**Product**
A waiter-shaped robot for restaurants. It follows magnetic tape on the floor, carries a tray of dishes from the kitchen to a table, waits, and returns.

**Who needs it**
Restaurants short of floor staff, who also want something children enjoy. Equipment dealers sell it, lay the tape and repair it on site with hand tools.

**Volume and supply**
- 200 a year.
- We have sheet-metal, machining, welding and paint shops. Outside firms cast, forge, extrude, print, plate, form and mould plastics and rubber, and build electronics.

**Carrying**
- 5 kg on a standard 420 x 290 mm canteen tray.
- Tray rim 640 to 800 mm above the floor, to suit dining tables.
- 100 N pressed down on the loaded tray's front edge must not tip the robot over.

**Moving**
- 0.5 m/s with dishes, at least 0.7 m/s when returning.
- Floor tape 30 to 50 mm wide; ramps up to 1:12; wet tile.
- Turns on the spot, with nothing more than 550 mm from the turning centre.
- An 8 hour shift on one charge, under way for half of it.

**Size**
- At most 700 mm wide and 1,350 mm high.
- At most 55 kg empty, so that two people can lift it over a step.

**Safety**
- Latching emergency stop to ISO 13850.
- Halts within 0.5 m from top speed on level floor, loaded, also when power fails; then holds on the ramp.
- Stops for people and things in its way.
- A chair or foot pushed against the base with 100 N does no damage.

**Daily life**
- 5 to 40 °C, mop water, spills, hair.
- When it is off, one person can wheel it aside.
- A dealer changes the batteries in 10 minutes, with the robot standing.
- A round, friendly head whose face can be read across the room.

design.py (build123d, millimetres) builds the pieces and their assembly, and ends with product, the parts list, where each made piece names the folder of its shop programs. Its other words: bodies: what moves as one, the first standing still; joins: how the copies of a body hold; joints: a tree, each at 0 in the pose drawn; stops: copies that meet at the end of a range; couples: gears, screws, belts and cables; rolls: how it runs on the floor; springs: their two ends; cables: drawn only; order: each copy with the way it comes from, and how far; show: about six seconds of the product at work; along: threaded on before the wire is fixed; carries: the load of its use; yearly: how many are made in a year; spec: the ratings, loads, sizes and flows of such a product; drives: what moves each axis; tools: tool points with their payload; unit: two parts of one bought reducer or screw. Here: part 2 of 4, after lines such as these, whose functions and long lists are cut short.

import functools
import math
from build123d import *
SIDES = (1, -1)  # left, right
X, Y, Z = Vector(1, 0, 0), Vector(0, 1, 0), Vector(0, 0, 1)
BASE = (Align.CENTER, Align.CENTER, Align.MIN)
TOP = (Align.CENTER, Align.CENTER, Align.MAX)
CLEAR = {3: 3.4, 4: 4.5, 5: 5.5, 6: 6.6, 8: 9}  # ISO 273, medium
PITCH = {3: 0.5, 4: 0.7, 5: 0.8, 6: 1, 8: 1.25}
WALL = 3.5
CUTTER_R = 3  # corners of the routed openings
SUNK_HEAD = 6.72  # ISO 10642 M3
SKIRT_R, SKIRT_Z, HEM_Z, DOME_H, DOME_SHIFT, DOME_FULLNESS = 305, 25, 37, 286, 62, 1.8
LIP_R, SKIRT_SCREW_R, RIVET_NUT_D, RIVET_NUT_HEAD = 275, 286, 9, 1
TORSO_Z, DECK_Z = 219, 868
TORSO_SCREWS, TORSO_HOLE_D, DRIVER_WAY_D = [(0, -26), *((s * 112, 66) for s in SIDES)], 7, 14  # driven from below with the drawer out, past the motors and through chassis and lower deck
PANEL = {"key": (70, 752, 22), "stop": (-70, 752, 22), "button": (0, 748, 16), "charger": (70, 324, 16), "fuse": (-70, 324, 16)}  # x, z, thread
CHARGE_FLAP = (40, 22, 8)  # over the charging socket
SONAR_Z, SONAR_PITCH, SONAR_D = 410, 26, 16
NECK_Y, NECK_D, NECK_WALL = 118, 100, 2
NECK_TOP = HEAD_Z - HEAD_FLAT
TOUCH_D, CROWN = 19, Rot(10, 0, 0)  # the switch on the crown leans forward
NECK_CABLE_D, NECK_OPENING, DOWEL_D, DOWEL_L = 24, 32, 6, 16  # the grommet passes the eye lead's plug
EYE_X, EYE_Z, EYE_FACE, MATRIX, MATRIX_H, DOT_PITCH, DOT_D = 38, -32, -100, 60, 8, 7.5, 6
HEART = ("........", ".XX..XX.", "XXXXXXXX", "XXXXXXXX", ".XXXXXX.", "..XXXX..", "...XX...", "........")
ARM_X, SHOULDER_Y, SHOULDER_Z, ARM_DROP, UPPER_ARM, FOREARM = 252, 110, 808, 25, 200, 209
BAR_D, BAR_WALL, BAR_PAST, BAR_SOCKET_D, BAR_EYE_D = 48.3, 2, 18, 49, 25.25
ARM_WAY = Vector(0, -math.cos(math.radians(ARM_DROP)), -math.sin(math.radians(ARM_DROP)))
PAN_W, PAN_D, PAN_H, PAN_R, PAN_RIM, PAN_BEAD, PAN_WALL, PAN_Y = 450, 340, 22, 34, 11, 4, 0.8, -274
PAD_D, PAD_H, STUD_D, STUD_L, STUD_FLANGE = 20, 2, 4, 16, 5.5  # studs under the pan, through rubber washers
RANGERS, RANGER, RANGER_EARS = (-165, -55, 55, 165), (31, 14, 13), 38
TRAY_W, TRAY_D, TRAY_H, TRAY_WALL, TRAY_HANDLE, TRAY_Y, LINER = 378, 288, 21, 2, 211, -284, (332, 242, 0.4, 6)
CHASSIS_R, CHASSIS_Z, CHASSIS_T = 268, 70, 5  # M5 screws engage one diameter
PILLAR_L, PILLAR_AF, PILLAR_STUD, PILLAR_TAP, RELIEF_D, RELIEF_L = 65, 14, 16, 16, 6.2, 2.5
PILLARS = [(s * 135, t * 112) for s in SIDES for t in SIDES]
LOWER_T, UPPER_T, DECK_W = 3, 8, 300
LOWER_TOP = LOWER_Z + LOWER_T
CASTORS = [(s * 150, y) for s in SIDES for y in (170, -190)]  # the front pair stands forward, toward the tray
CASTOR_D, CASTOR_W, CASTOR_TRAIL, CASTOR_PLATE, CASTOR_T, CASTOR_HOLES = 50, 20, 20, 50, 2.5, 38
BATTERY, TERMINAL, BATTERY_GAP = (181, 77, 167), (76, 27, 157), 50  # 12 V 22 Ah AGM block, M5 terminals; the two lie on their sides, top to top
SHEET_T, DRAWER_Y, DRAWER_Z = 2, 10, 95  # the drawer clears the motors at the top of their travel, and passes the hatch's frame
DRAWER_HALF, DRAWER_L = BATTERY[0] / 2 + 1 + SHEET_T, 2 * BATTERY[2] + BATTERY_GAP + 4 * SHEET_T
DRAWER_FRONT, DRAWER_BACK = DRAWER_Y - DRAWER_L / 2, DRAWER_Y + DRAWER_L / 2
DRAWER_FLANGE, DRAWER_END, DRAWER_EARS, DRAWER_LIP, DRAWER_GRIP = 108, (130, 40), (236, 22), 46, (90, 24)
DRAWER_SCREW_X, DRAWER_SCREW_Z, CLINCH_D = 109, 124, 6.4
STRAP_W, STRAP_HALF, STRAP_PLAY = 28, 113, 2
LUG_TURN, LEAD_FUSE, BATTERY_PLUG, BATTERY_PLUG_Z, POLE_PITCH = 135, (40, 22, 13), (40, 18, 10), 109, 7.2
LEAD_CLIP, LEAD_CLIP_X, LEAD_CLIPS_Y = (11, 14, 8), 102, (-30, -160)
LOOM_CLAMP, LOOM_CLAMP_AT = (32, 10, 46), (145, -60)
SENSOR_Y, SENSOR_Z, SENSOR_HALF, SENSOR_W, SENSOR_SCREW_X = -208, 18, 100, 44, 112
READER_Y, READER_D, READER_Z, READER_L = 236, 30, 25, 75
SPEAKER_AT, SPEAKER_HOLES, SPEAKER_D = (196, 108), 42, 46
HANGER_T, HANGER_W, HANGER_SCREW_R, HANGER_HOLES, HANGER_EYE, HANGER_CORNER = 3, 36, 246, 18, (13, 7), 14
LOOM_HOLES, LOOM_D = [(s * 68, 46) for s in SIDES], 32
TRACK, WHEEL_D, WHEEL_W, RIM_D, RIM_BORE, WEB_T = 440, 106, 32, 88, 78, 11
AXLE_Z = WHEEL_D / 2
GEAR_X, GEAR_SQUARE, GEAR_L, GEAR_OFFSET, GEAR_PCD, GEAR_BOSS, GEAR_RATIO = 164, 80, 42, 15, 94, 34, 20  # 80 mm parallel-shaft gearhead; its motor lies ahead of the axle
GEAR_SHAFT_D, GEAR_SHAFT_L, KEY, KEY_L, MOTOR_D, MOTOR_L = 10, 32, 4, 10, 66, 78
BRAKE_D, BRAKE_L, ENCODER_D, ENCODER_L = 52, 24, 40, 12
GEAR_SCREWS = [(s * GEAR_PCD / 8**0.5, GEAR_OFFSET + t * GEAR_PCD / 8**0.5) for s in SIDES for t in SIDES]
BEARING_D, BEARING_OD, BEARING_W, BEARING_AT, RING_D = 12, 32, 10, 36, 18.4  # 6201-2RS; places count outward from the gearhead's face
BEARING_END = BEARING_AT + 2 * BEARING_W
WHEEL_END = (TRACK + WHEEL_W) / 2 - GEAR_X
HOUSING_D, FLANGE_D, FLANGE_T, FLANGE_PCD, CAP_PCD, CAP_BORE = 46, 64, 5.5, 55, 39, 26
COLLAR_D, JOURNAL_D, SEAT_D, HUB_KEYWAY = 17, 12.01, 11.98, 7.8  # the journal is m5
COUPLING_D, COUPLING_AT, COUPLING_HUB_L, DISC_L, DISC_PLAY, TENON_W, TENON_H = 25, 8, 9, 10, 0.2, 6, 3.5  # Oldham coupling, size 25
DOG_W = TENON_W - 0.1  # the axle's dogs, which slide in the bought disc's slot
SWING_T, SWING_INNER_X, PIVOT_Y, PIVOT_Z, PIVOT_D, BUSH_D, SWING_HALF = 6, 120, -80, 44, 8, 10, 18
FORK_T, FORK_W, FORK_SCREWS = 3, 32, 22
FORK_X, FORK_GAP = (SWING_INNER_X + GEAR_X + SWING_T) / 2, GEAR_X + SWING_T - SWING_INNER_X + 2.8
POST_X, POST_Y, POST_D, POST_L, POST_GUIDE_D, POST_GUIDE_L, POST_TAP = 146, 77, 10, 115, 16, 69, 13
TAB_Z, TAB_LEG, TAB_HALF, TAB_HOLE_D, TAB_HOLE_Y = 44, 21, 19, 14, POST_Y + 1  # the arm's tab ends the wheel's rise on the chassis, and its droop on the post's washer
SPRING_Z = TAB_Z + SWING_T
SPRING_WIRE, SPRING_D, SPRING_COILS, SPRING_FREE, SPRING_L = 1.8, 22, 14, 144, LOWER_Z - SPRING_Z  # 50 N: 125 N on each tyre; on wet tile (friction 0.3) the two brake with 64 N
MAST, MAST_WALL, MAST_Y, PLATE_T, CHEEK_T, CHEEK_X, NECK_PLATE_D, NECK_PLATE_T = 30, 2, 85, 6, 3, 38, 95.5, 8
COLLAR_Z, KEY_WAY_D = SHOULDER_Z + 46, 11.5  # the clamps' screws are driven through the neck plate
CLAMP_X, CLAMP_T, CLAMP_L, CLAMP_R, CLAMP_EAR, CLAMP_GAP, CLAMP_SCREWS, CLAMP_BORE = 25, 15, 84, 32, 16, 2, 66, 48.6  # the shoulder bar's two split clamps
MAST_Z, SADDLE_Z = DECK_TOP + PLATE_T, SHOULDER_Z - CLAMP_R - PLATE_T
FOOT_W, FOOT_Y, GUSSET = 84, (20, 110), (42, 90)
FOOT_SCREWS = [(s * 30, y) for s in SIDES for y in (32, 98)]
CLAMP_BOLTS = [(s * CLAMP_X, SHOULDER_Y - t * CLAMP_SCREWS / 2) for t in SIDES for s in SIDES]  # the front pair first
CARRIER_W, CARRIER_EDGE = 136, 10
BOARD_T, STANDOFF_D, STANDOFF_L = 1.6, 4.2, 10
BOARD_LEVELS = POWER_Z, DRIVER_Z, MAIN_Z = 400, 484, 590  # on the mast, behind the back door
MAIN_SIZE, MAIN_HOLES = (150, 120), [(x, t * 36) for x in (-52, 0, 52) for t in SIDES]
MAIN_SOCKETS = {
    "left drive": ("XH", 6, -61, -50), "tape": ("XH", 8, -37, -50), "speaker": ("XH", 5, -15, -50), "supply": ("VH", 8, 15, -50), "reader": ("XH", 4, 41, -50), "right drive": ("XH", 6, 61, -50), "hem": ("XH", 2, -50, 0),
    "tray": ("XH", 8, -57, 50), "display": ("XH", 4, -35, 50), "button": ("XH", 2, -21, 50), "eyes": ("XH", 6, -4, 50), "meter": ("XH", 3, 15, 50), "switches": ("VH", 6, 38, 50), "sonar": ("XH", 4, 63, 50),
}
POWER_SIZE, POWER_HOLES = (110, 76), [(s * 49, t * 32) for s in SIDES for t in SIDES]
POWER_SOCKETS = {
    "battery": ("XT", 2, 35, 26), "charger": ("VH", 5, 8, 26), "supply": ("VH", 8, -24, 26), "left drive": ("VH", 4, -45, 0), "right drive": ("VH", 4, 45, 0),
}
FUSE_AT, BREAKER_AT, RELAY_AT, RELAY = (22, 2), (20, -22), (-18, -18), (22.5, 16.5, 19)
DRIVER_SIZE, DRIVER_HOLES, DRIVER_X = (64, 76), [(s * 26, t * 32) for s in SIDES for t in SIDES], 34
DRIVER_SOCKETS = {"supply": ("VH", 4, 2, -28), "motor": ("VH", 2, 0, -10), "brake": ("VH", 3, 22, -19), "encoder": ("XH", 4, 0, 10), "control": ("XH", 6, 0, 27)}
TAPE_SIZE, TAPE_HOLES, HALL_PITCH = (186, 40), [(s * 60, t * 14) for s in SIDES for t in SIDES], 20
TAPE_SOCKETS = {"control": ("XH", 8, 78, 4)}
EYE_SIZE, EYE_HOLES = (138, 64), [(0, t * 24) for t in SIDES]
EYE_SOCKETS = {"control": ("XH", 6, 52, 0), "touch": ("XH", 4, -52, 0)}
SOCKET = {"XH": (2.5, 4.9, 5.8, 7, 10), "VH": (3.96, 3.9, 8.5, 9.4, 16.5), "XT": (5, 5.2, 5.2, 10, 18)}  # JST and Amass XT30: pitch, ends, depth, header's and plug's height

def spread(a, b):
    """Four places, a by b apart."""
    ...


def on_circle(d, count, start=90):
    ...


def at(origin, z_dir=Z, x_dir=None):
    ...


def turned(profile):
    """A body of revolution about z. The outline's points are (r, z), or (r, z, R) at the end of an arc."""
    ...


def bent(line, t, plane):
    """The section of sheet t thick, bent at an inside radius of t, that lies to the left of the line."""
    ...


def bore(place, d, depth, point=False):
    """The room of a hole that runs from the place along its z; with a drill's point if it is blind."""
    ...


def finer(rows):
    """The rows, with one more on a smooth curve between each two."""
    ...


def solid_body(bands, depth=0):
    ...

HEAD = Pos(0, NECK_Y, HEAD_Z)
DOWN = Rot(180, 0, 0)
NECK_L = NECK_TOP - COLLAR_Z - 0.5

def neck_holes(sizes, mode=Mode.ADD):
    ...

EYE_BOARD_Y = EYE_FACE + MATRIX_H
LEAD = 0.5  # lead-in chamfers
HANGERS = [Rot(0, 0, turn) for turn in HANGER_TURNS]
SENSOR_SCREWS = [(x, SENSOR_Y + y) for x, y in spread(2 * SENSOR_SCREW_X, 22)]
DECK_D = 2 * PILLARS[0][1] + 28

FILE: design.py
def make_upper_deck():
    with BuildPart() as deck:
        with BuildSketch():
            RectangleRounded(DECK_W, DECK_D, 14)
            with Locations((0, -73)):
                RectangleRounded(220, 66, 24, mode=Mode.SUBTRACT)
            for places, d in ((PILLARS, CLEAR[8]), (LOOM_HOLES, LOOM_D), (FOOT_SCREWS, 6), (TORSO_SCREWS, TORSO_HOLE_D)):
                with Locations(*places):
                    Circle(d / 2, mode=Mode.SUBTRACT)
        extrude(amount=UPPER_T)
    return deck.part


def make_pillar():
    stud = turned([(0, -PILLAR_STUD), (3.2, -PILLAR_STUD), (4, 0.8 - PILLAR_STUD), (4, -RELIEF_L), (RELIEF_D / 2, -RELIEF_L), (RELIEF_D / 2, 0), (0, 0)])
    holes = [bore(Pos(0, 0, PILLAR_L) * DOWN, 8, PILLAR_TAP), bore(Pos(0, 0, PILLAR_L) * DOWN, 6.8, PILLAR_TAP + 4, True)]
    with BuildPart() as pillar:
        with BuildSketch():
            RegularPolygon(PILLAR_AF / 2, 6, major_radius=False)
        extrude(amount=PILLAR_L)
        add(stud)
        add(holes, mode=Mode.SUBTRACT)
    return pillar.part


def hat(half, low, high, flange, width, holes):
    """A channel of SHEET_T with two flanges, across x. Its web's underside is at low and its flanges' at high; holes are (x, y, d)."""
    section = bent([(-flange, high), (-half, high), (-half, low), (half, low), (half, high), (flange, high)], SHEET_T, Plane.XZ)
    with BuildPart() as channel:
        extrude(section, width / 2, both=True)
        for x, y, d in holes:
            with Locations((x, y, (low + high) / 2)):
                Cylinder(d / 2, abs(high - low) + 3 * SHEET_T, mode=Mode.SUBTRACT)
    return channel.part


def make_battery_cradle():
    """A drawer for both batteries, which hangs by its flanges on the lower deck. With the robot standing, its plug is parted, its two screws are undone, and it is drawn out through the hatch by its lip."""
    floor, lip = DRAWER_L - 4 * SHEET_T, DRAWER_FRONT - DRAWER_LIP
    sides = Pos(0, DRAWER_Y) * hat(DRAWER_HALF, DRAWER_Z, LOWER_TOP, DRAWER_FLANGE, floor, [])
    ends = bent([(lip, LOWER_TOP), (DRAWER_FRONT, LOWER_TOP), (DRAWER_FRONT, DRAWER_Z), (DRAWER_BACK, DRAWER_Z), (DRAWER_BACK, DRAWER_Z + DRAWER_END[1])], SHEET_T, Plane.YZ)
    with BuildPart() as drawer:
        add(sides)
        extrude(ends, DRAWER_END[0] / 2, both=True)
        with BuildSketch(Plane((0, DRAWER_FRONT, DRAWER_SCREW_Z), X, Y)):
            RectangleRounded(*DRAWER_EARS, 5)
            with GridLocations(2 * DRAWER_SCREW_X, 0, 2, 1):
                Circle(CLEAR[6] / 2, mode=Mode.SUBTRACT)
        extrude(amount=SHEET_T)
        with BuildSketch(Plane.XY.offset(LOWER_TOP)):
            with Locations((0, lip + DRAWER_LIP / 2)):
                SlotOverall(*DRAWER_GRIP)
        extrude(amount=SHEET_T, mode=Mode.SUBTRACT)
    return drawer.part


BATTERY_Z = DRAWER_Z + SHEET_T
STRAP_Z = BATTERY_Z + BATTERY[1] + STRAP_PLAY


def make_battery_strap():
    """A bridge under the upper pillars: it keeps a battery in the drawer, and the drawer level while it is drawn out."""
    return hat(STRAP_HALF, STRAP_Z, LOWER_TOP, DECK_W / 2, STRAP_W, [(s * PILLARS[0][0], 0, CLEAR[8]) for s in SIDES])


def make_sensor_bracket():
    """Aluminium, so that the tape's field reaches the Hall sensors."""
    return hat(SENSOR_HALF, SENSOR_Z, CHASSIS_Z - SHEET_T, SENSOR_SCREW_X + 8, SENSOR_W, [(x, y - SENSOR_Y, CLEAR[4]) for x, y in SENSOR_SCREWS] + [(x, y, STANDOFF_D) for x, y in TAPE_HOLES])


HANGER_Z = SKIRT_Z - RIVET_NUT_HEAD - HANGER_T


def make_skirt_hanger():
    top, leg = CHASSIS_Z - HANGER_T, CHASSIS_R - HANGER_T
    section = bent([(HANGER_SCREW_R - 9, top), (leg, top), (leg, HANGER_Z), (SKIRT_SCREW_R + 12, HANGER_Z)], HANGER_T, Plane.XZ)
    with BuildPart() as hanger:
        extrude(section, HANGER_W / 2, both=True)
        fillet(hanger.edges().filter_by(Axis.Z).group_by(Axis.X)[-1], HANGER_CORNER)
        with Locations(*[(HANGER_SCREW_R, s * HANGER_HOLES / 2, CHASSIS_Z) for s in SIDES]):
            Hole(CLEAR[5] / 2, HANGER_T)
        with BuildSketch(Plane.XY.offset(HANGER_Z)):
            with Locations((SKIRT_SCREW_R, 0)):
                SlotOverall(*HANGER_EYE)
        extrude(amount=HANGER_T, mode=Mode.SUBTRACT)
    return hanger.part


# ---------------------------------------------------------------- wheel drives
# Each hangs under the chassis by one pin and one screw, and drops out whole. Round parts are drawn along z, counted outward from the gearhead's face, with y up.

@functools.cache
def make_left_swing_arm():
    outer, low, high, half = GEAR_X + SWING_T, PIVOT_Z - SWING_HALF, PIVOT_Z + SWING_HALF, GEAR_SQUARE / 2 + 1
    nose, tail, relief = PIVOT_Y - 22, POST_Y - TAB_HALF, TAB_Z - SWING_T - 1
    front, back, bottom, top = -GEAR_OFFSET - half, FLANGE_D / 2 + 2, AXLE_Z - half, AXLE_Z + half
    fork = bent([(SWING_INNER_X, PIVOT_Y + 14), (SWING_INNER_X, nose), (outer, nose), (outer, PIVOT_Y)], SWING_T, Plane.XY.offset(low))
    tab = bent([(outer, TAB_Z - TAB_LEG), (outer, SPRING_Z), (POST_X - 12, SPRING_Z)], SWING_T, Plane.XZ.offset(-POST_Y))
    with BuildPart() as arm:
        with BuildSketch(Plane.YZ.offset(GEAR_X)) as plate:
            Polygon((PIVOT_Y, low), (front - 12, low), (front, bottom), (half - GEAR_OFFSET - 4, bottom), (tail, TAB_Z - TAB_LEG), (tail, relief), (back, relief), (back, top), (front, top), (front, high), (PIVOT_Y, high), align=None)
            for corner, radius in (((back, relief), 3), ((back, top), 6), ((front, top), 6), ((front, high), 12), ((front, bottom), 6)):
                fillet(plate.vertices().sort_by_distance(corner)[0], radius)
            with Locations((0, AXLE_Z)):
                Circle(GEAR_BOSS / 2 + 0.1, mode=Mode.SUBTRACT)
                with Locations(*[(-ahead, z) for z, ahead in GEAR_SCREWS]):
                    Circle(CLEAR[5] / 2, mode=Mode.SUBTRACT)
                with Locations(*on_circle(FLANGE_PCD, 3)):
                    Circle(4 / 2, mode=Mode.SUBTRACT)
        extrude(amount=SWING_T, dir=X)
        extrude(fork, 2 * SWING_HALF, dir=Z)
        extrude(tab, TAB_HALF, both=True)
        with Locations(at((outer, PIVOT_Y, PIVOT_Z), X)):
            Hole(BUSH_D / 2, outer - SWING_INNER_X)
        with Locations((POST_X, TAB_HOLE_Y, SPRING_Z)):
            Hole(TAB_HOLE_D / 2, SWING_T)
    return arm.part


def make_right_swing_arm():
    return mirror(make_left_swing_arm(), Plane.YZ)


def make_pivot_fork():
    half, top = FORK_GAP / 2 + FORK_T, CHASSIS_Z - PIVOT_Z + 12
    section = bent([(-half, top), (-half, 0), (half, 0), (half, top)], FORK_T, Plane.XZ)
    with BuildPart() as fork:
        extrude(section, FORK_W / 2, both=True)
        with Locations(at((half, 0, CHASSIS_Z - PIVOT_Z), X)):
            Hole((PIVOT_D + 0.1) / 2, 2 * half)
        with Locations(*[(s * FORK_SCREWS / 2, 0, FORK_T) for s in SIDES]):
            Hole(CLEAR[5] / 2, FORK_T)
    return fork.part


POST_OUTLINE = [(POST_D / 2 - LEAD, 0), (POST_D / 2, LEAD), (POST_D / 2, POST_L - POST_GUIDE_L), (POST_GUIDE_D / 2 - 1, POST_L - POST_GUIDE_L), (POST_GUIDE_D / 2, POST_L - POST_GUIDE_L + 1)]


def make_spring_post():
    """Hangs from the lower deck: it guides the spring, and sets the height of the washer that ends the droop."""
    body = turned([(0, 0), *POST_OUTLINE, (POST_GUIDE_D / 2, POST_L), (0, POST_L)])
    taps = [bore(end, d, depth, d < 5) for end in (Pos(), Pos(0, 0, POST_L) * DOWN) for d, depth in ((5, POST_TAP), (5 - PITCH[5], POST_TAP + 3))]
    with BuildPart() as post:
        add(body)
        add(taps, mode=Mode.SUBTRACT)
    return post.part


def make_spring():
    with BuildPart() as spring:
        Cylinder(SPRING_D / 2, SPRING_L, align=BASE)
        Cylinder(SPRING_D / 2 - SPRING_WIRE, SPRING_L, align=BASE, mode=Mode.SUBTRACT)
    return spring.part


SPIGOT_AT, HOUSING_BORE, CAP_TAP, DRAIN_AT, DRAIN_D = SWING_T - 2.5, 28, 8, 18, 5
HOUSING_BACK = [(GEAR_BOSS / 2 - 0.3, SPIGOT_AT), (GEAR_BOSS / 2, SPIGOT_AT + 0.3), (GEAR_BOSS / 2, SWING_T), (FLANGE_D / 2, SWING_T), (FLANGE_D / 2, SWING_T + FLANGE_T)]
HOUSING_FRONT = [(HOUSING_D / 2 - LEAD, BEARING_END), (HOUSING_D / 2, BEARING_END - LEAD), (HOUSING_D / 2, SWING_T + FLANGE_T), HOUSING_BACK[-1]]
HOUSING_SEAT = [(BEARING_OD / 2 + LEAD, BEARING_END), (BEARING_OD / 2, BEARING_END - LEAD), (BEARING_OD / 2, BEARING_AT), (HOUSING_BORE / 2, BEARING_AT)]


def make_bearing_housing():
    body = turned([(HOUSING_BORE / 2, SPIGOT_AT), *HOUSING_BACK, *HOUSING_FRONT[-2::-1], *HOUSING_SEAT])
    taps = [bore(Pos(x, y, BEARING_END) * DOWN, d, depth, d < 3) for x, y in on_circle(CAP_PCD, 3) for d, depth in ((3, CAP_TAP), (2.5, CAP_TAP + 2))]
    with BuildPart() as housing:
        add(body)
        with Locations(*[(x, y, SWING_T + FLANGE_T) for x, y in on_circle(FLANGE_PCD, 3)]):
            Hole(CLEAR[4] / 2, FLANGE_T)
        add(taps, mode=Mode.SUBTRACT)
        with Locations(at((0, -HOUSING_D / 2, DRAIN_AT), -Y)):
            Cylinder(DRAIN_D / 2, HOUSING_D / 2, align=TOP, mode=Mode.SUBTRACT)
    return housing.part


def make_bearing_cap():
    """Holds the outer rings, and keeps hair off the seals."""
    with BuildPart() as cap:
        with BuildSketch():
            Circle(HOUSING_D / 2 + 1)
            Circle(CAP_BORE / 2, mode=Mode.SUBTRACT)
            with Locations(*on_circle(CAP_PCD, 3)):
                Circle(CLEAR[3] / 2, mode=Mode.SUBTRACT)
        extrude(amount=SHEET_T)
    return cap.part


AXLE_END, AXLE_TAP, KEY_AT, AXLE_KEYWAY = WHEEL_END - 0.5, 12, WHEEL_END - WEB_T + 0.5, BEARING_D / 2 - 2.5  # DIN 6885 key 4 x 4
DISC_AT = COUPLING_AT + COUPLING_HUB_L + DISC_PLAY
AXLE_HEAD_AT = DISC_AT + DISC_L + DISC_PLAY
AXLE_AT, AXLE_ROOM_D, AXLE_ROOM_END = AXLE_HEAD_AT - TENON_H, 11.5, GEAR_SHAFT_L + 1  # the gearhead's shaft ends free in the axle's head
AXLE_OUTLINE = [(SEAT_D / 2 - LEAD, AXLE_END), (SEAT_D / 2, AXLE_END - LEAD), (SEAT_D / 2, BEARING_END + 1), (JOURNAL_D / 2, BEARING_END), (JOURNAL_D / 2, BEARING_AT),
                (COLLAR_D / 2, BEARING_AT), (COLLAR_D / 2, BEARING_AT - 1), (COUPLING_D / 2, BEARING_AT - 1), (COUPLING_D / 2, AXLE_AT)]


def make_axle():
    """Its head is the driven half of an Oldham coupling, size 25, which takes 0.5 of offset: the gearhead carries torque only. The bearings are pressed on against the head."""
    body = turned([(0, AXLE_AT), *AXLE_OUTLINE[::-1], (0, AXLE_END)])
    holes = [bore(Pos(0, 0, AXLE_AT), AXLE_ROOM_D, AXLE_ROOM_END - AXLE_AT, True), bore(Pos(0, 0, AXLE_END) * DOWN, 5, AXLE_TAP), bore(Pos(0, 0, AXLE_END) * DOWN, 4.2, AXLE_TAP + 3, True)]
    with BuildPart() as axle:
        add(body)
        add(holes, mode=Mode.SUBTRACT)
        with Locations(*[(s * (DOG_W + COUPLING_D) / 2, 0, AXLE_AT) for s in SIDES]):
            Box(COUPLING_D, 2 * COUPLING_D, TENON_H, align=BASE, mode=Mode.SUBTRACT)
        with BuildSketch(Plane.XZ.offset(-AXLE_KEYWAY)):
            with Locations((0, (KEY_AT + AXLE_END + KEY) / 2)):
                SlotOverall(AXLE_END + KEY - KEY_AT, KEY, rotation=90)
        extrude(amount=-BEARING_D, mode=Mode.SUBTRACT)
    return axle.part


SPACER_L, SPACER_BORE = WHEEL_END - WEB_T - BEARING_END, 12.1


def make_spacer():
    with BuildPart() as spacer:
        Cylinder(COLLAR_D / 2, SPACER_L, align=BASE)
        Cylinder(SPACER_BORE / 2, SPACER_L, align=BASE, mode=Mode.SUBTRACT)
    return spacer.part


HUB_AT, HUB_HOLES, HUB_HOLE_D = WHEEL_END - WHEEL_W, on_circle(50, 6), 18
HUB_RIM = [(RIM_D / 2 - LEAD, HUB_AT), (RIM_D / 2, HUB_AT + LEAD), (RIM_D / 2, WHEEL_END)]
HUB_DISH = [(RIM_BORE / 2 + LEAD, HUB_AT), (RIM_BORE / 2, HUB_AT + LEAD), (RIM_BORE / 2, WHEEL_END - WEB_T), (BEARING_D / 2, WHEEL_END - WEB_T)]


def make_wheel_hub():
    body = turned([*HUB_RIM, (BEARING_D / 2, WHEEL_END), *HUB_DISH[::-1]])
    with BuildPart() as hub:
        add(body)
        with BuildSketch(Plane.XY.offset(WHEEL_END)):
            Rectangle(KEY, HUB_KEYWAY, align=(Align.CENTER, Align.MIN))
            with Locations(*HUB_HOLES):
                Circle(HUB_HOLE_D / 2)
        extrude(amount=-WEB_T, mode=Mode.SUBTRACT)
    return hub.part


def make_tyre():
    with BuildPart() as tyre:
        Cylinder(WHEEL_D / 2, WHEEL_W)
        fillet(tyre.edges().filter_by(GeomType.CIRCLE), 4)
        Cylinder(RIM_D / 2 + 0.05, WHEEL_W, mode=Mode.SUBTRACT)
    return tyre.part


# ---------------------------------------------------------------- mast

MAST_L, MAST_CORNER = SADDLE_Z - MAST_Z, 3
CARRIER_HOLES = [z - MAST_Z for z in BOARD_LEVELS]


def make_mast():
    with BuildPart() as mast:
        with BuildSketch():
            RectangleRounded(MAST, MAST, MAST_CORNER)
            RectangleRounded(MAST - 2 * MAST_WALL, MAST - 2 * MAST_WALL, MAST_CORNER - MAST_WALL, mode=Mode.SUBTRACT)
        extrude(amount=MAST_L)
        with Locations(*[at((0, MAST / 2, z), Y) for z in CARRIER_HOLES]):
            Hole(RIVET_NUT_D / 2, 2 * MAST_WALL)
    return mast.part


def mast_plate(width, span, holes, d):
    with BuildPart() as plate:
        with BuildSketch():
            with Locations((0, sum(span) / 2)):
                RectangleRounded(width, span[1] - span[0], 4)
            with Locations(*holes):
                Circle(d / 2, mode=Mode.SUBTRACT)
            with Locations((0, MAST_Y)):
                Circle(6, mode=Mode.SUBTRACT)  # vent and drain
        extrude(amount=PLATE_T)
    return plate.part


def make_mast_foot():
    return mast_plate(FOOT_W, FOOT_Y, FOOT_SCREWS, CLEAR[6])


def make_saddle():
    return mast_plate(2 * CHEEK_X, (MAST_Y - MAST / 2 - 6, SHOULDER_Y + CLAMP_L / 2), CLAMP_BOLTS, 6)


def clamp_half(height, gap=0):
    """Drawn about the shoulder bar, from the split toward +y. The gap is under the ear at +x."""
    with BuildPart() as half:
        with BuildSketch() as outline:
            Rectangle(CLAMP_L, 2 * height)
            fillet(outline.vertices(), 3)
            if height < CLAMP_R:
                Circle(CLAMP_R)
            Circle(CLAMP_BORE / 2, mode=Mode.SUBTRACT)
            split(bisect_by=Plane.XZ, keep=Keep.BOTTOM)
            if gap:
                Rectangle(CLAMP_L, 2 * gap, align=(Align.MIN, Align.CENTER), mode=Mode.SUBTRACT)
        extrude(amount=CLAMP_T)
        with Locations(*[at((s * CLAMP_SCREWS / 2, height, CLAMP_T / 2), Y) for s in SIDES]):
            Hole(CLEAR[6] / 2, height)
    return half.part


def make_bar_seat():
    return clamp_half(CLAMP_R)


def make_bar_cap():
    """Its front ear is screwed down on the seat before the bar goes in, and its rear ear pinches the bar afterwards.
    A screw in the left cap's crown enters a hole in the bar, and sets the tray level and central."""
    half = clamp_half(CLAMP_EAR, CLAMP_GAP)
    with BuildPart() as cap:
        add(half)
        with Locations(at((0, CLAMP_R, CLAMP_T / 2), Y)):
            Hole(6 / 2, CLAMP_R)
    return cap.part


def make_gusset():
    with BuildPart() as gusset:
        with BuildSketch():
            Polygon((5, 0), (GUSSET[0], 0), (GUSSET[0], 6), (6, GUSSET[1]), (0, GUSSET[1]), (0, 5), align=None)
        extrude(amount=PLATE_T)
    return gusset.part


def make_cheek():
    """Drawn about the shoulder bar, which passes through it. The neck collar stands on its step."""
    top, step, neck = NECK_TOP - NECK_PLATE_T - SHOULDER_Z, COLLAR_Z - SHOULDER_Z, NECK_Y - SHOULDER_Y
    with BuildPart() as cheek:
        with BuildSketch():
            Polygon((-34, -44), (34, -44), (neck + 36, 30), (neck + 36, step), (neck + 12, step), (neck + 12, top), (neck - 12, top), (neck - 12, step), (-34, step), align=None)
            Circle(BAR_D / 2 + 1.5, mode=Mode.SUBTRACT)
        extrude(amount=CHEEK_T)
    return cheek.part


def make_neck_plate():
    with BuildPart() as plate:
        with BuildSketch():
            Circle(NECK_PLATE_D / 2)
            neck_holes((8, NECK_CABLE_D, DOWEL_D), Mode.SUBTRACT)
            with Locations(*[(x, y - NECK_Y) for x, y in (*CLAMP_BOLTS, (CLAMP_X, SHOULDER_Y))]):
                Circle(KEY_WAY_D / 2, mode=Mode.SUBTRACT)
        extrude(amount=NECK_PLATE_T)
    return plate.part


CARRIER_STANDOFFS = [(u + x, z + y) for u, z, holes in ((0, POWER_Z, POWER_HOLES), *((s * DRIVER_X, DRIVER_Z, DRIVER_HOLES) for s in SIDES), (0, MAIN_Z, MAIN_HOLES)) for x, y in holes]


def make_board_carrier():
    """Its y is the height above the floor."""
    low, high = (end(z for x, z in CARRIER_STANDOFFS) for end in (min, max))
    with BuildPart() as carrier:
        with BuildSketch():
            with Locations((0, (low + high) / 2)):
                RectangleRounded(CARRIER_W, high - low + 2 * CARRIER_EDGE, 6)
            with Locations(*CARRIER_STANDOFFS):
                Circle(STANDOFF_D / 2, mode=Mode.SUBTRACT)
            with Locations(*[(0, z) for z in BOARD_LEVELS]):
                Circle(CLEAR[6] / 2, mode=Mode.SUBTRACT)
        extrude(amount=SHEET_T)
    return carrier.part


# ---------------------------------------------------------------- boards

BOARD_CORNER, BOARD_HOLE, PIN_HOLES, BLADE_HOLE, FUSE_PITCH, BREAKER_PITCH = 3, 3.2, {"VH": 1.7, "XT": 1.8}, 2.2, 9.2, 18


def bare_board(size, holes, sockets, blades=()):
    """With the holes for its screws and for the heavy leads."""
    pins = [([(x + SOCKET[kind][0] * (k - (ways - 1) / 2), y) for k in range(ways)], PIN_HOLES[kind]) for kind, ways, x, y in sockets.values() if kind in PIN_HOLES]
    with BuildPart() as board:
        with BuildSketch():
            RectangleRounded(*size, BOARD_CORNER)
            for places, d in ((holes, BOARD_HOLE), *pins, (blades, BLADE_HOLE)):
                if places:
                    with Locations(*places):
                        Circle(d / 2, mode=Mode.SUBTRACT)
        extrude(amount=BOARD_T)
    return board.part


def make_main_board():
    return bare_board(MAIN_SIZE, MAIN_HOLES, MAIN_SOCKETS)


def make_power_board():
    return bare_board(POWER_SIZE, POWER_HOLES, POWER_SOCKETS, [(x + s * pitch / 2, y) for (x, y), pitch in ((FUSE_AT, FUSE_PITCH), (BREAKER_AT, BREAKER_PITCH)) for s in SIDES])


def make_driver_board():
    return bare_board(DRIVER_SIZE, DRIVER_HOLES, DRIVER_SOCKETS)


def make_tape_board():
    return bare_board(TAPE_SIZE, TAPE_HOLES, TAPE_SOCKETS)


def make_eye_board():
    return bare_board(EYE_SIZE, EYE_HOLES, EYE_SOCKETS)


# ---------------------------------------------------------------- standard parts

CAP_HEAD = {4: (7, 3), 5: (8.5, 4), 6: (10, 5), 8: (13, 6)}  # ISO 4762: head, key
BUTTON_HEAD = {3: (5.7, 1.65, 2), 4: (7.6, 2.2, 2.5), 5: (9.5, 2.75, 3), 6: (10.5, 3.3, 4)}  # ISO 7380: head, height, key
LOCK_NUT = {4: (7, 3.2, 5), 8: (13, 6.8, 9.2)}  # ISO 10511: flats, hexagon, whole height


def keyed(body, top, key, depth):
    with BuildPart() as screw:
        add(body)
        with BuildSketch(Plane.XY.offset(top)):
            RegularPolygon(key / 2, 6, major_radius=False)
        extrude(amount=-depth, mode=Mode.SUBTRACT)
    return screw.part


def shank(d, length):
    return [(0, -length), (d / 2 - 0.4, -length), (d / 2, 0.4 - length)]


@functools.cache
def make_cap_screw(d, length):
    head, key = CAP_HEAD[d]
    return keyed(turned([*shank(d, length), (d / 2, 0), (head / 2, 0), (head / 2, 0.9 * d), (0.45 * head, d), (0, d)]), d, key, d / 2)


@functools.cache
def make_button_screw(d, length):
    head, high, key = BUTTON_HEAD[d]
    return keyed(turned([*shank(d, length), (d / 2, 0), (head / 2, 0), (head / 2, 0.3), (0.65 * key, high, 0.6 * head), (0, high)]), high, key, 0.6 * high)


def make_sunk_screw():
    return keyed(turned([*shank(3, 10), (1.5, 1.5 - SUNK_HEAD / 2), (SUNK_HEAD / 2, 0), (0, 0)]), 0, 2, 1.1)


def make_set_screw(d, length):
    return keyed(turned([*shank(d, length), (d / 2, 0), (0, 0)]), 0, d / 2, d / 2)


def make_ring(inside, outside, height, start=0):
    with BuildPart() as part:
        with BuildSketch(Plane.XY.offset(start)):
            Circle(outside / 2)
            Circle(inside / 2, mode=Mode.SUBTRACT)
        extrude(amount=height)
    return part.part


@functools.cache
def make_nut(d, flats, height, whole=0):
    with BuildPart() as nut:
        with BuildSketch():
            RegularPolygon(flats / 2, 6, major_radius=False)
        extrude(amount=height)
        Cylinder(0.47 * flats, whole or height, align=BASE)
        Cylinder(d / 2, whole or height, align=BASE, mode=Mode.SUBTRACT)
    return nut.part


def make_rivet_nut():
    return turned([(3, -RIVET_NUT_HEAD), (6.5, -RIVET_NUT_HEAD), (6.5, 0), (RIVET_NUT_D / 2, 0), (RIVET_NUT_D / 2, 13), (3, 13)])


PIN_L, CLIP_D, CLIP_T = 65, 6, 0.7
CLIP_AT = FORK_GAP + 2 * FORK_T + 0.6


def make_clevis_pin():
    r, groove = (PIVOT_D - 0.05) / 2, CLIP_AT + CLIP_T + 0.05
    return turned([(0, -3), (6, -3), (6, 0), (r, 0), (r, CLIP_AT), (CLIP_D / 2, CLIP_AT), (CLIP_D / 2, groove), (r, groove), (r, PIN_L - 1), (r - 1, PIN_L), (0, PIN_L)])


def make_clip():
    with BuildPart() as clip:
        with BuildSketch():
            Circle(6)
            Circle(CLIP_D / 2, mode=Mode.SUBTRACT)
            Polygon((2.5, 0), (2.5, -2), (4, -6), (-4, -6), (-2.5, -2), (-2.5, 0), align=None, mode=Mode.SUBTRACT)
        extrude(amount=CLIP_T)
    return clip.part


def make_bush():
    """ISO 3547, 0.04 tight in its reamed eye."""
    r, outside = (PIVOT_D + 0.03) / 2, (BUSH_D + 0.04) / 2
    return turned([(r, -4.5), (outside, -4.5), (outside, 0), (7.5, 0), (7.5, 1), (r, 1)])


def make_key():
    with BuildPart() as key:
        with BuildSketch(Plane.XZ.offset(-AXLE_KEYWAY)):
            with Locations((0, KEY_AT + KEY_L / 2)):
                SlotOverall(KEY_L, KEY, rotation=90)
        extrude(amount=-KEY)
    return key.part


def make_grommet(hole, sheet):
    r, wall = hole / 2, min(3, hole / 6)
    return turned([(r - wall, -2), (r, -2), (r + 0.4 * wall, 0), (r, 0), (r, sheet), (r + wall, sheet), (r + wall, sheet + 2), (r - wall, sheet + 2)])


def make_split_grommet(hole, sheet):
    """It opens at the slit, and goes round a lead that is laid already."""
    closed = make_grommet(hole, sheet)
    with BuildPart() as grommet:
        add(closed)
        Box(hole, 0.4, 4 * sheet, align=(Align.MIN, Align.CENTER, Align.CENTER), mode=Mode.SUBTRACT)
    return grommet.part


def make_clinch_nut():
    return turned([(2.5, -0.9), (CLINCH_D / 2, -0.9), (CLINCH_D / 2, 0), (4.35, 0), (4.35, 2), (2.5, 2)])

def make_lead_clip():
    width, length, height = LEAD_CLIP
    with BuildPart() as clip:
        Box(width, length, height, align=BASE)
        with Locations((0, 0, height / 2)):
            Box(width - 3, length, height - 3, mode=Mode.SUBTRACT)
            Box(2.5, length, height, align=BASE, mode=Mode.SUBTRACT)
    return clip.part


def make_loom_clamp():
    width, length, height = LOOM_CLAMP
    with BuildPart() as clamp:
        Box(width, 2 * length, 2, align=BASE)
        Box(length, length, height / 2, align=BASE)
        with BuildSketch(Plane.XZ):
            with Locations((0, height - 14)):
                RectangleRounded(width, 28, 8)
        extrude(amount=length / 2, both=True)
        with BuildSketch(Plane.XZ):
            with Locations((0, height - 14)):
                RectangleRounded(width - 4, 24, 6)
        extrude(amount=length / 2, both=True, mode=Mode.SUBTRACT)
    return clamp.part



MOTOR_END = -GEAR_L - MOTOR_L
BRAKE_END = MOTOR_END - BRAKE_L
ROTOR_D, PINION_D = 42, 8


def make_gearhead():
    with BuildPart() as case:
        with BuildSketch():
            with Locations((0, GEAR_OFFSET)):
                RectangleRounded(GEAR_SQUARE, GEAR_SQUARE, 6)
        extrude(amount=-GEAR_L)
        Cylinder(GEAR_BOSS / 2 - 0.05, 2, align=BASE)
        with Locations((0, GEAR_OFFSET, -8)):
            Cylinder(33, GEAR_L - 14, align=TOP, mode=Mode.SUBTRACT)
        with Locations((0, 0, 2)):
            Hole(GEAR_SHAFT_D / 2 + 0.03, GEAR_L - 3)
        with Locations((0, GEAR_OFFSET, -GEAR_L)):
            Hole(PINION_D / 2 + 0.05, 10)
        with Locations(*GEAR_SCREWS):
            Hole(5 / 2, 12)
    return case.part


def make_gear_shaft():
    with BuildPart() as shaft:
        with Locations((0, 0, GEAR_SHAFT_L)):
            Cylinder(GEAR_SHAFT_D / 2, GEAR_SHAFT_L + GEAR_L - 2, align=TOP)
        with Locations((0, 0, -8.05)):
            Cylinder(GEAR_OFFSET - PINION_D / 2 - 0.5, GEAR_L - 14.1, align=TOP)
        with Locations((0, 4.75, COUPLING_AT)):
            Box(KEY - 0.04, 3.5, COUPLING_HUB_L, align=BASE)
    return shaft.part


COUPLING_SET_AT = COUPLING_AT + COUPLING_HUB_L / 2


def make_coupling_hub():
    with BuildPart() as hub:
        with BuildSketch(Plane.XY.offset(COUPLING_AT)):
            Circle(COUPLING_D / 2)
            Circle((GEAR_SHAFT_D + 0.03) / 2, mode=Mode.SUBTRACT)
            Rectangle(KEY, GEAR_SHAFT_D / 2 + 1.8, align=(Align.CENTER, Align.MIN), mode=Mode.SUBTRACT)
        extrude(amount=COUPLING_HUB_L + TENON_H)
        with Locations(*[(0, s * (TENON_W + COUPLING_D) / 2, COUPLING_AT + COUPLING_HUB_L) for s in SIDES]):
            Box(2 * COUPLING_D, COUPLING_D, TENON_H, align=BASE, mode=Mode.SUBTRACT)
        with Locations(at((0, -COUPLING_D / 2, COUPLING_SET_AT), -Y)):
            Hole(4 / 2, COUPLING_D / 2)
    return hub.part


def make_coupling_disc():
    with BuildPart() as disc:
        with BuildSketch(Plane.XY.offset(DISC_AT)):
            Circle(COUPLING_D / 2)
            Circle(GEAR_SHAFT_D / 2 + 1, mode=Mode.SUBTRACT)
        extrude(amount=DISC_L)
        with Locations(Pos(0, 0, DISC_AT), Pos(0, 0, DISC_AT + DISC_L - TENON_H) * Rot(0, 0, 90)):
            Box(2 * COUPLING_D, TENON_W + 0.04, TENON_H, align=BASE, mode=Mode.SUBTRACT)
    return disc.part


def make_motor_stator():
    with BuildPart() as stator:
        with BuildSketch(Plane.XY.offset(-GEAR_L)):
            RectangleRounded(GEAR_SQUARE, GEAR_SQUARE, 6)
        extrude(amount=-8)
        with Locations((0, 0, -GEAR_L)):
            Cylinder(MOTOR_D / 2, MOTOR_L, align=TOP)
            Hole(PINION_D / 2 + 0.05, MOTOR_L)
        with Locations((0, 0, -GEAR_L - 10)):
            Cylinder(ROTOR_D / 2 + 1, MOTOR_L - 18, align=TOP, mode=Mode.SUBTRACT)
    return stator.part


def make_motor_rotor():
    steps = [(10, BRAKE_END - 7, BRAKE_END - 3), (PINION_D / 2, BRAKE_END - 3, MOTOR_END + 10), (9, MOTOR_END + 10, MOTOR_END + 22), (ROTOR_D / 2, MOTOR_END + 22, -GEAR_L - 14), (PINION_D / 2, -GEAR_L - 14, -20)]
    return turned([(0, steps[0][1]), *((r, z) for r, low, high in steps for z in (low, high)), (0, -20)])  # magnet, commutator, armature, pinion


def make_motor_brake():
    """Springs apply it whenever its coil is off."""
    return make_ring(PINION_D + 0.1, BRAKE_D, BRAKE_L, BRAKE_END)


def make_encoder():
    end = BRAKE_END - ENCODER_L
    return turned([(0, end), (ENCODER_D / 2, end), (ENCODER_D / 2, BRAKE_END), (13, BRAKE_END), (13, end + 3), (0, end + 3)])


def make_castor_plate():
    race = turned([(0, -13.2), (7, -13.2), (7, -11.2), (4, -11.2), (4, -7), (15, -7), (17, -CASTOR_T), (0, -CASTOR_T)])
    with BuildPart() as plate:
        with BuildSketch():
            RectangleRounded(CASTOR_PLATE, CASTOR_PLATE, 5)
            with Locations(*spread(CASTOR_HOLES, CASTOR_HOLES)):
                Circle(CLEAR[5] / 2, mode=Mode.SUBTRACT)
        extrude(amount=-CASTOR_T)
        add(race)
    return plate.part


CASTOR_AXLE = Vector(0, CASTOR_TRAIL, CASTOR_D / 2 - CHASSIS_Z)


def make_castor_fork():
    y, z, half = CASTOR_AXLE.Y, CASTOR_AXLE.Z, CASTOR_W / 2 + 0.2
    with BuildPart() as fork:
        with BuildSketch(Plane.YZ) as cheek:
            Polygon((-14, -7.1), (16, -7.1), (y + 8, z - 7), (y - 7, z - 7), (-14, -16), align=None)
            fillet(cheek.vertices().group_by(Axis.Y)[0], 6)
        extrude(amount=half + 2, both=True)
        with Locations((0, 0, -11.1)):
            Box(2 * half, 100, 60, align=TOP, mode=Mode.SUBTRACT)
        Hole(4.05, 12)
        with Locations(at(CASTOR_AXLE, X)):
            Cylinder(3, 2 * half + 6)
    return fork.part


def make_castor_wheel():
    with BuildPart() as wheel:
        Cylinder(CASTOR_D / 2, CASTOR_W)
        fillet(wheel.edges().filter_by(GeomType.CIRCLE), 4)
        Hole(3.05, CASTOR_W)
    return wheel.part


def make_battery():
    x, y, z = TERMINAL
    with BuildPart() as battery:
        with BuildSketch():
            RectangleRounded(*BATTERY[:2], 4)
        extrude(amount=BATTERY[2])
        with Locations(*[(s * (x + 3), y + 2, z - 3) for s in SIDES]):
            Box(30, 26, 20, align=BASE, mode=Mode.SUBTRACT)
        with Locations(*[(s * x, y, z) for s in SIDES]):
            Cylinder(6, 3, align=TOP)
            Hole(5 / 2, 10)
    return battery.part


LUG_REACH, LUG_H = 9.5, 16


def make_cable_lug():
    with BuildPart() as lug:
        with BuildSketch():
            Circle(5)
            Rectangle(4, 12, align=(Align.CENTER, Align.MIN))
            Circle(5.3 / 2, mode=Mode.SUBTRACT)
        extrude(amount=1)
        with Locations((0, LUG_REACH)):
            Cylinder(2.6, LUG_H, align=BASE)
    return lug.part


LUG_T, WAVE_T = 1, 0.5


def make_terminal_boot():
    """Drawn on the screw whose head it grips."""
    head, high = BUTTON_HEAD[5][:2]
    return turned([(head / 2, 0), (head / 2 + 2, 0), (head / 2 + 2, high + 0.5), (head / 2 + 1, high + 1.5), (0, high + 1.5), (0, high), (head / 2 - 2, high), (head / 2 - 0.2, 0.8)])


def make_dowel():
    r = DOWEL_D / 2
    return turned([(0, 0), (r - 0.6, 0), (r, 0.6), (r, DOWEL_L - 0.6), (r - 0.6, DOWEL_L), (0, DOWEL_L)])


def make_weld_stud():
    return turned([*shank(STUD_D, STUD_L), (STUD_D / 2, -1), (STUD_FLANGE / 2, -1), (STUD_FLANGE / 2, 0), (0, 0)])


JUNCTION, TRAY_PLUG = (64, 24, 12), (5, 9, 3)


def make_junction_block():
    """With the tray lead's keyed plug in it, which is small enough to pass the arm and the hand."""
    with BuildPart() as block:
        Box(*JUNCTION, align=BASE)
        fillet(block.edges().filter_by(Axis.Z), 1)
        with Locations(((JUNCTION[0] + TRAY_PLUG[0]) / 2, 0, JUNCTION[2] / 2)):
            Box(*TRAY_PLUG)
    return block.part


@functools.cache
def make_socket(kind, ways):
    """A header with its keyed plug in it."""
    pitch, ends, depth, header, plug = SOCKET[kind]
    length = pitch * (ways - 1) + ends
    with BuildPart() as part:
        Box(length, depth, header, align=BASE)
        Box(length - 1.6, depth - 1.6, plug, align=BASE)
        with Locations((0, depth / 2 - 0.8, header)):
            Box(length / 3, 1.6, 2, align=BASE)  # latch
    return part.part


def make_block(length, width, height, edge=1):
    with BuildPart() as block:
        Box(length, width, height, align=BASE)
        fillet(block.edges().filter_by(Axis.Z), edge)
    return block.part


def make_fuse():
    with BuildPart() as fuse:
        Box(20, 7, 17, align=BASE)
        Box(19, 5, 24, align=BASE)
    return fuse.part


def make_breaker():
    with BuildPart() as breaker:
        Box(28, 11, 26, align=BASE)
        Cylinder(3, 32, align=BASE)
    return breaker.part


SPEAKER_H = 22


def make_speaker():
    body = turned([(0, 8), (6, 8), (21, 0), (23, 0), (23, 2), (14, 11), (16, 11), (16, SPEAKER_H), (0, SPEAKER_H)])
    with BuildPart() as speaker:
        with BuildSketch():
            RectangleRounded(53, 53, 5)
            Circle(22, mode=Mode.SUBTRACT)
            with Locations(*spread(SPEAKER_HOLES, SPEAKER_HOLES)):
                Circle(CLEAR[3] / 2, mode=Mode.SUBTRACT)
        extrude(amount=2)
        add(body)
    return speaker.part


def make_card_reader():
    return turned([(0, 0), (READER_D / 2 - 1, 0), (READER_D / 2, 1), (READER_D / 2, READER_L - 8), (5, READER_L - 8), (5, READER_L), (0, READER_L)])


def make_ranger():
    """Hangs from z = 0, and looks toward -y."""
    with BuildPart() as ranger:
        Box(*RANGER, align=TOP)
        with BuildSketch():
            SlotCenterToCenter(RANGER_EARS, 7)
            with Locations(*[(s * RANGER_EARS / 2, 0) for s in SIDES]):
                Circle(CLEAR[3] / 2, mode=Mode.SUBTRACT)
        extrude(amount=-2)
        with Locations(*[at((s * 9, -RANGER[1] / 2, -RANGER[2] / 2), -Y) for s in SIDES]):
            Hole(4, 1)  # lenses
    return ranger.part


def make_disc(d, height):
    with BuildPart() as disc:
        Cylinder(d / 2, height, align=BASE)
    return disc.part


SONAR_H = 12


def make_sonar():
    with BuildPart() as sonar:
        with Locations((0, 0, -SONAR_H)):
            Box(20, 45, BOARD_T, align=TOP)
        with Locations(*[(0, s * SONAR_PITCH / 2) for s in SIDES]):
            Cylinder(SONAR_D / 2, SONAR_H, align=TOP)
            Hole(SONAR_D / 2 - 1.5, 1)
    return sonar.part


PANEL_DEPTH, STROKE = {16: 28, 19: 26, 22: 44}, 2  # depth behind the wall, by thread
PANEL_NUT = {16: (19, 3), 19: (22, 3), 22: (26, 4), 30: (36, 5)}  # flats, height


def barrel(d):
    return [(0, -PANEL_DEPTH[d]), (d / 2 - 2, -PANEL_DEPTH[d]), (d / 2 - 2, -12), (d / 2, -12), (d / 2, 0)]


def make_stop_body():
    return turned([*barrel(PANEL["stop"][2]), (15, 0), (15, 11), (14, 12), (8, 12), (8, 4), (0, 4)])


def make_stop_knob():
    return turned([(0, 4 + STROKE), (7.95, 4 + STROKE), (7.95, 12 + STROKE), (12, 12 + STROKE), (12, 19), (19, 23), (19, 27), (0, 32, 40)])


def make_key_switch():
    return turned([*barrel(PANEL["key"][2]), (15, 0), (15, 9), (12, 13), (7, 13), (7, 14), (0, 14)])


def make_switch_key():
    with BuildPart() as key:
        with BuildSketch(Plane.YZ) as bow:
            with Locations((0, 14)):
                Rectangle(8, 8, align=(Align.CENTER, Align.MIN))
            with Locations((0, 31)):
                RectangleRounded(24, 22, 7)
            with Locations((0, 37)):
                Circle(2, mode=Mode.SUBTRACT)
        extrude(amount=2, both=True)
    return key.part


def make_button_body():
    return turned([*barrel(PANEL["button"][2]), (10, 0), (10, 5), (9, 6), (6, 6), (6, 2), (0, 2)])


def make_button_cap():
    return turned([(0, 2 + STROKE), (5.95, 2 + STROKE), (5.95, 8), (0, 9, 19)])


def make_charge_socket():
    body = turned([*barrel(PANEL["charger"][2]), (0, 0)])
    with BuildPart() as inlet:
        with BuildSketch():
            RectangleRounded(*CHARGE_FLAP[:2], 4)
        extrude(amount=CHARGE_FLAP[2])
        chamfer(inlet.edges().group_by(Axis.Z)[-1], 1.5)
        add(body)
    return inlet.part


def make_fuse_holder():
    return turned([*barrel(PANEL["fuse"][2]), (10, 0), (10, 3), (8, 3), (8, 11), (7, 12), (0, 12)])


def make_touch_switch():
    return turned([*barrel(TOUCH_D), (11.5, 0), (10.5, 1.6), (8, 1.6), (8, 1.2), (0, 1.2)])


DISPLAY_DEPTH, DIGIT_PITCH = 16, 13


def make_display(hole):
    """A snap-in panel meter."""
    with BuildPart() as case:
        with BuildSketch():
            RectangleRounded(hole[0] - 0.5, hole[1] - 0.5, CUTTER_R)
        extrude(amount=-DISPLAY_DEPTH)
        with BuildSketch():
            RectangleRounded(hole[0] + 3, hole[1] + 4, CUTTER_R)
        extrude(amount=1.5)
        with Locations((0, 0, 0.5)):
            Box(hole[0] - 6, hole[1] - 4, 1, align=BASE, mode=Mode.SUBTRACT)
        with BuildSketch(Plane.YZ):
            for s in SIDES:  # barbs
                Polygon(*[(s * (hole[1] / 2 + y), z - WALL) for y, z in ((-0.5, -0.2), (0.5, -0.2), (-0.25, -5), (-0.5, -5))][::s], align=None)
        extrude(amount=4, both=True)
    return case.part


def make_digits(hole, count):
    with BuildPart() as digits:
        with Locations((0, 0, 0.5)):
            Box(hole[0] - 6, hole[1] - 4, 0.5, align=BASE)
        with BuildSketch(Plane.XY.offset(1)):
            with GridLocations(DIGIT_PITCH, 0, count, 1):
                Rectangle(9, 15)
                with GridLocations(0, 6.6, 1, 2):
                    Rectangle(5.4, 4.8, mode=Mode.SUBTRACT)
        extrude(amount=0.3)
    return digits.part


DOTS = {((col - 3.5) * DOT_PITCH, (3.5 - row) * DOT_PITCH): mark == "X" for row, line in enumerate(HEART) for col, mark in enumerate(line)}


def make_eye_dots():
    """The dots of an 8 x 8 matrix that are alight."""
    with BuildPart() as dots:
        with Locations((0, 0, 3)):
            Box(MATRIX - 1, MATRIX - 1, 1, align=BASE)
        with BuildSketch(Plane.XY.offset(4)):
            with Locations(*[place for place, lit in DOTS.items() if lit]):
                Circle(DOT_D / 2)
        extrude(amount=MATRIX_H - 4)
    return dots.part


def make_eye_matrix():
    dots = make_eye_dots()
    with BuildPart() as matrix:
        Box(MATRIX, MATRIX, MATRIX_H, align=BASE)
        add(dots, mode=Mode.SUBTRACT)
        with BuildSketch(Plane.XY.offset(MATRIX_H)):
            with Locations(*[place for place, lit in DOTS.items() if not lit]):
                Circle(DOT_D / 2)
        extrude(amount=-0.3, mode=Mode.SUBTRACT)
    return matrix.part


def tub(width, depth, corner, floor, top, flare, radius):
    """A flared block with a rounded floor; width, depth and corner are those of its top."""
    with BuildPart() as block:
        for z, less in ((floor, flare), (top, 0)):
            with BuildSketch(Plane.XY.offset(z)):
                RectangleRounded(width - 2 * less, depth - 2 * less, corner - less)
        loft(ruled=True)
        fillet(block.edges().group_by(Axis.Z)[0], radius)
    return block.part


def make_pan():
    """A drawn catering pan with a rolled rim."""
    w, d, r = PAN_W - 2 * PAN_RIM, PAN_D - 2 * PAN_RIM, PAN_R - PAN_RIM
    outer, room = tub(w + 2 * PAN_WALL, d + 2 * PAN_WALL, r + PAN_WALL, 0, PAN_H - 1, 4, 6), tub(w, d, r, PAN_WALL, PAN_H + 1, 4.2, 6 - PAN_WALL)
    with BuildPart() as pan:
        with BuildSketch(Plane.XY.offset(PAN_H)):
            RectangleRounded(PAN_W, PAN_D, PAN_R)
        extrude(amount=-PAN_BEAD)
        fillet(pan.edges().filter_by(Plane.XY), PAN_BEAD / 2 - 0.2)
        with BuildSketch(Plane.XY.offset(PAN_H - PAN_WALL)):
            RectangleRounded(PAN_W - 2 * PAN_BEAD, PAN_D - 2 * PAN_BEAD, PAN_R - PAN_BEAD)
        extrude(amount=-PAN_BEAD, mode=Mode.SUBTRACT)
        add(outer)
        with BuildSketch(Plane.XY.offset(PAN_H - 1)):
            RectangleRounded(w + 4, d + 4, r + 2)
        extrude(amount=1)
        add(room, mode=Mode.SUBTRACT)
    return pan.part


def make_serving_tray():
    w, d = TRAY_W - 12, TRAY_D - 12
    outer, room = tub(w, d, 20, 0, TRAY_H - 1, 10, 5), tub(w - 2 * TRAY_WALL, d - 2 * TRAY_WALL, 20 - TRAY_WALL, TRAY_WALL, TRAY_H + 1, 10, 4)
    with BuildPart() as tray:
        with BuildSketch(Plane.XY.offset(TRAY_H)) as rim:
            half = [(TRAY_W / 2 - 4, -TRAY_D / 2), (TRAY_HANDLE, -68), (TRAY_HANDLE, 68), (TRAY_W / 2 - 4, TRAY_D / 2)]
            Polygon(*half, *[(-x, -y) for x, y in half], align=None)
            fillet(rim.vertices(), 24)
        extrude(amount=-3)
        add(outer)
        add(room, mode=Mode.SUBTRACT)
    return tray.part


def make_bowl():
    """With its lid."""
    return turned([(0, 0), (28, 0), (28, 5), (59, 52, 55), (60, 55), (56, 55), (17, 68, 80), (19, 76), (16, 76), (15, 71), (0, 71)])


def make_soup_pot():
    return turned([(0, 0), (34, 0), (35, 5), (50, 30, 32), (51, 72), (54, 77), (49, 77), (8, 88, 90), (10, 98), (0, 100, 26)])


def make_chopstick():
    with BuildPart() as stick:
        for y, side in ((-120, 6), (120, 4)):
            with BuildSketch(Plane.XZ.offset(-y)):
                with Locations((0, side / 2)):
                    RectangleRounded(side, side, 1)
        loft(ruled=True)
    return stick.part


# The restaurant's knitted scarf: rows of the turns round the neck, and the inner edge, middle and outer edge of the ends that hang down
SCARF_WRAP = (
    (62, DECK_Z, 56, DECK_Z, 178, DECK_Z, 2), (84, 870, 38, 870, 190, 871, 2), (104, 873, 18, 870, 203, 875, 2), (116, 882, 4, 874, 215, 885, 2), (110, 892, 14, 886, 212, 894, 2), (113, 903, 13, 896, 216, 904, 2),
    (101, 912, 29, 906, 207, 913, 2), (99, 923, 30, 917, 206, 923, 2), (85, 927, 42, 921, 196, 926, 2), (69, 920, 53, 917, 185, 919, 2), (57, 914, 61, 914, 175, 914, 2),
)
SCARF_END = (
    (66, 152, 899, 80, 165, 900, 92, 172, 896), (80, 120, 917, 118, 138, 907, 150, 160, 891), (88, 82, 921, 140, 100, 904, 187, 128, 877), (88, 42, 905, 147, 58, 891, 203, 92, 861),
    (86, 5, 882, 148, 19, 872, 208, 56, 845), (85, -28, 860, 149, -8, 845, 209, 30, 820), (86, -40, 822, 151, -17, 808, 211, 20, 788), (86, -40, 778, 152, -18, 766, 213, 18, 750),
    (85, -41, 730, 152, -19, 722, 213, 19, 710), (84, -42, 680, 151, -20, 674, 212, 21, 666), (83, -44, 628, 150, -20, 624, 209, 23, 618), (83, -45, 574, 148, -20, 572, 205, 25, 568),
    (84, -46, 518, 146, -20, 517, 201, 27, 516), (85, -46, 460, 145, -19, 460, 197, 29, 460),
)
SCARF_T, SCARF_FOLD = 9, 2.5


def scarf_section(row):
    a, b, c = (Vector(*row[k:k + 3]) for k in (0, 3, 6))
    out = ((c - a).cross(b - a)).cross(c - a).normalized()
    across = [math.cos(k * math.pi / 10) for k in range(11)]
    middle = [b + (c - a) * (u / 2) + ((a + c) / 2 - b) * u * u + out * SCARF_FOLD * math.cos(7 * u) for u in across]
    faces = [[p + out * (s * SCARF_T / 2 * abs(1 - u * u) ** 0.25) for p, u in zip(middle, across)][::s] for s in SIDES]
    return Wire([Edge.make_spline(points, parameters=list(range(len(across)))) for points in faces])


def make_scarf():
    end = Solid.make_loft([scarf_section(row) for row in finer(SCARF_END)])
    wrap = solid_body((finer(SCARF_WRAP),))
    with BuildPart() as scarf:
        add(wrap)
        add([end, end.mirror(Plane.YZ)])
        with Locations((0, NECK_Y, DECK_Z)):
            Cylinder(NECK_D / 2 + 0.1, 2 * NECK_L, mode=Mode.SUBTRACT)
    return scarf.part


# ---------------------------------------------------------------- where each piece stands

def up(x, y, z):
    return Pos(x, y, z)


def down(x, y, z):
    return Pos(x, y, z) * DOWN


def each(places, spots, z=0):
    """Each spot on each of the places."""
    return [place * Pos(x, y, z) for place in places for x, y in spots]


def plugs(board, sockets):
    return [(kind, ways, board * Pos(x, y, BOARD_T)) for kind, ways, x, y in sockets.values()]


DRIVES = [at((s * GEAR_X, 0, AXLE_Z), X * s, Y * s) for s in SIDES]
GEARHEADS = [drive * Rot(0, 0, 90 * s) for s, drive in zip(SIDES, DRIVES)]
MOTORS = each(GEARHEADS, [(0, GEAR_OFFSET)])
BEARINGS = [drive * Pos(0, 0, BEARING_AT + k * BEARING_W) for drive in DRIVES for k in range(2)]
BUSHES = [at((s * x, PIVOT_Y, PIVOT_Z), X * s * t) for s in SIDES for x, t in ((GEAR_X + SWING_T, 1), (SWING_INNER_X, -1))]
PINS = [at((s * (FORK_X + FORK_GAP / 2 + FORK_T), PIVOT_Y, PIVOT_Z), X * -s, Y * s) for s in SIDES]
CASTOR_PLACES = [Pos(x, y, CHASSIS_Z) for x, y in CASTORS]
BATTERY_BAYS = [at((0, DRAWER_Y - s * (BATTERY_GAP / 2 + BATTERY[2]), BATTERY_Z + BATTERY[1] / 2), Y * s, X * -s) for s in SIDES]  # front, rear
TERMINALS = [bay * Pos(s * TERMINAL[0], *TERMINAL[1:]) * Rot(0, 0, s * LUG_TURN) for bay in BATTERY_BAYS for s in SIDES]  # each battery's plus, then its minus
BATTERY_PLUG_AT = at((0, DRAWER_FRONT, BATTERY_PLUG_Z), -Y, X)
SKIRT_SCREWS = [turn * Pos(SKIRT_SCREW_R, 0) for turn in HANGERS]

CARRIER = at((0, MAST_Y + MAST / 2 + RIVET_NUT_HEAD, 0), Y, -X)
CARRIER_BOLTS = each([CARRIER], [(0, z) for z in BOARD_LEVELS])
RIVET_NUTS = [*(place * Pos(0, 0, SKIRT_Z) for place in SKIRT_SCREWS), *(place * down(0, 0, -RIVET_NUT_HEAD) for place in CARRIER_BOLTS), *(up(x, y, TORSO_Z) for x, y in TORSO_SCREWS)]
MAIN, POWER = (CARRIER * Pos(0, z, STANDOFF_L) for z in (MAIN_Z, POWER_Z))
DRIVERS = [CARRIER * Pos(-s * DRIVER_X, DRIVER_Z, STANDOFF_L) for s in SIDES]
TAPE = Pos(0, SENSOR_Y, SENSOR_Z + STANDOFF_L)
EYES = HEAD * at((0, EYE_BOARD_Y, EYE_Z), Y, -X)
MATRICES = [EYES * Pos(s * EYE_X, 0) * Rot(0, 180, 0) for s in SIDES]
BOARDS = {"Tape board-1": (TAPE, TAPE_HOLES, TAPE_SOCKETS), "Power board-1": (POWER, POWER_HOLES, POWER_SOCKETS), "Driver board-1": (DRIVERS[0], DRIVER_HOLES, DRIVER_SOCKETS),
          "Driver board-2": (DRIVERS[1], DRIVER_HOLES, DRIVER_SOCKETS), "Main board-1": (MAIN, MAIN_HOLES, MAIN_SOCKETS), "Eye board-1": (EYES, EYE_HOLES, EYE_SOCKETS)}
SEATS = {name: each([place * Pos(0, 0, BOARD_T) * DOWN if place is EYES else place], holes) for name, (place, holes, sockets) in BOARDS.items()}  # the standoffs' tops
PLUGS = {}  # each kind's places, and the board that carries each
for name, (place, holes, sockets) in BOARDS.items():
    for kind, ways, where in plugs(place, sockets):
        PLUGS.setdefault((kind, ways), []).append((where, name))

SHOULDERS_AT = [at((s * ARM_X, SHOULDER_Y, SHOULDER_Z), ARM_WAY, X) for s in SIDES]
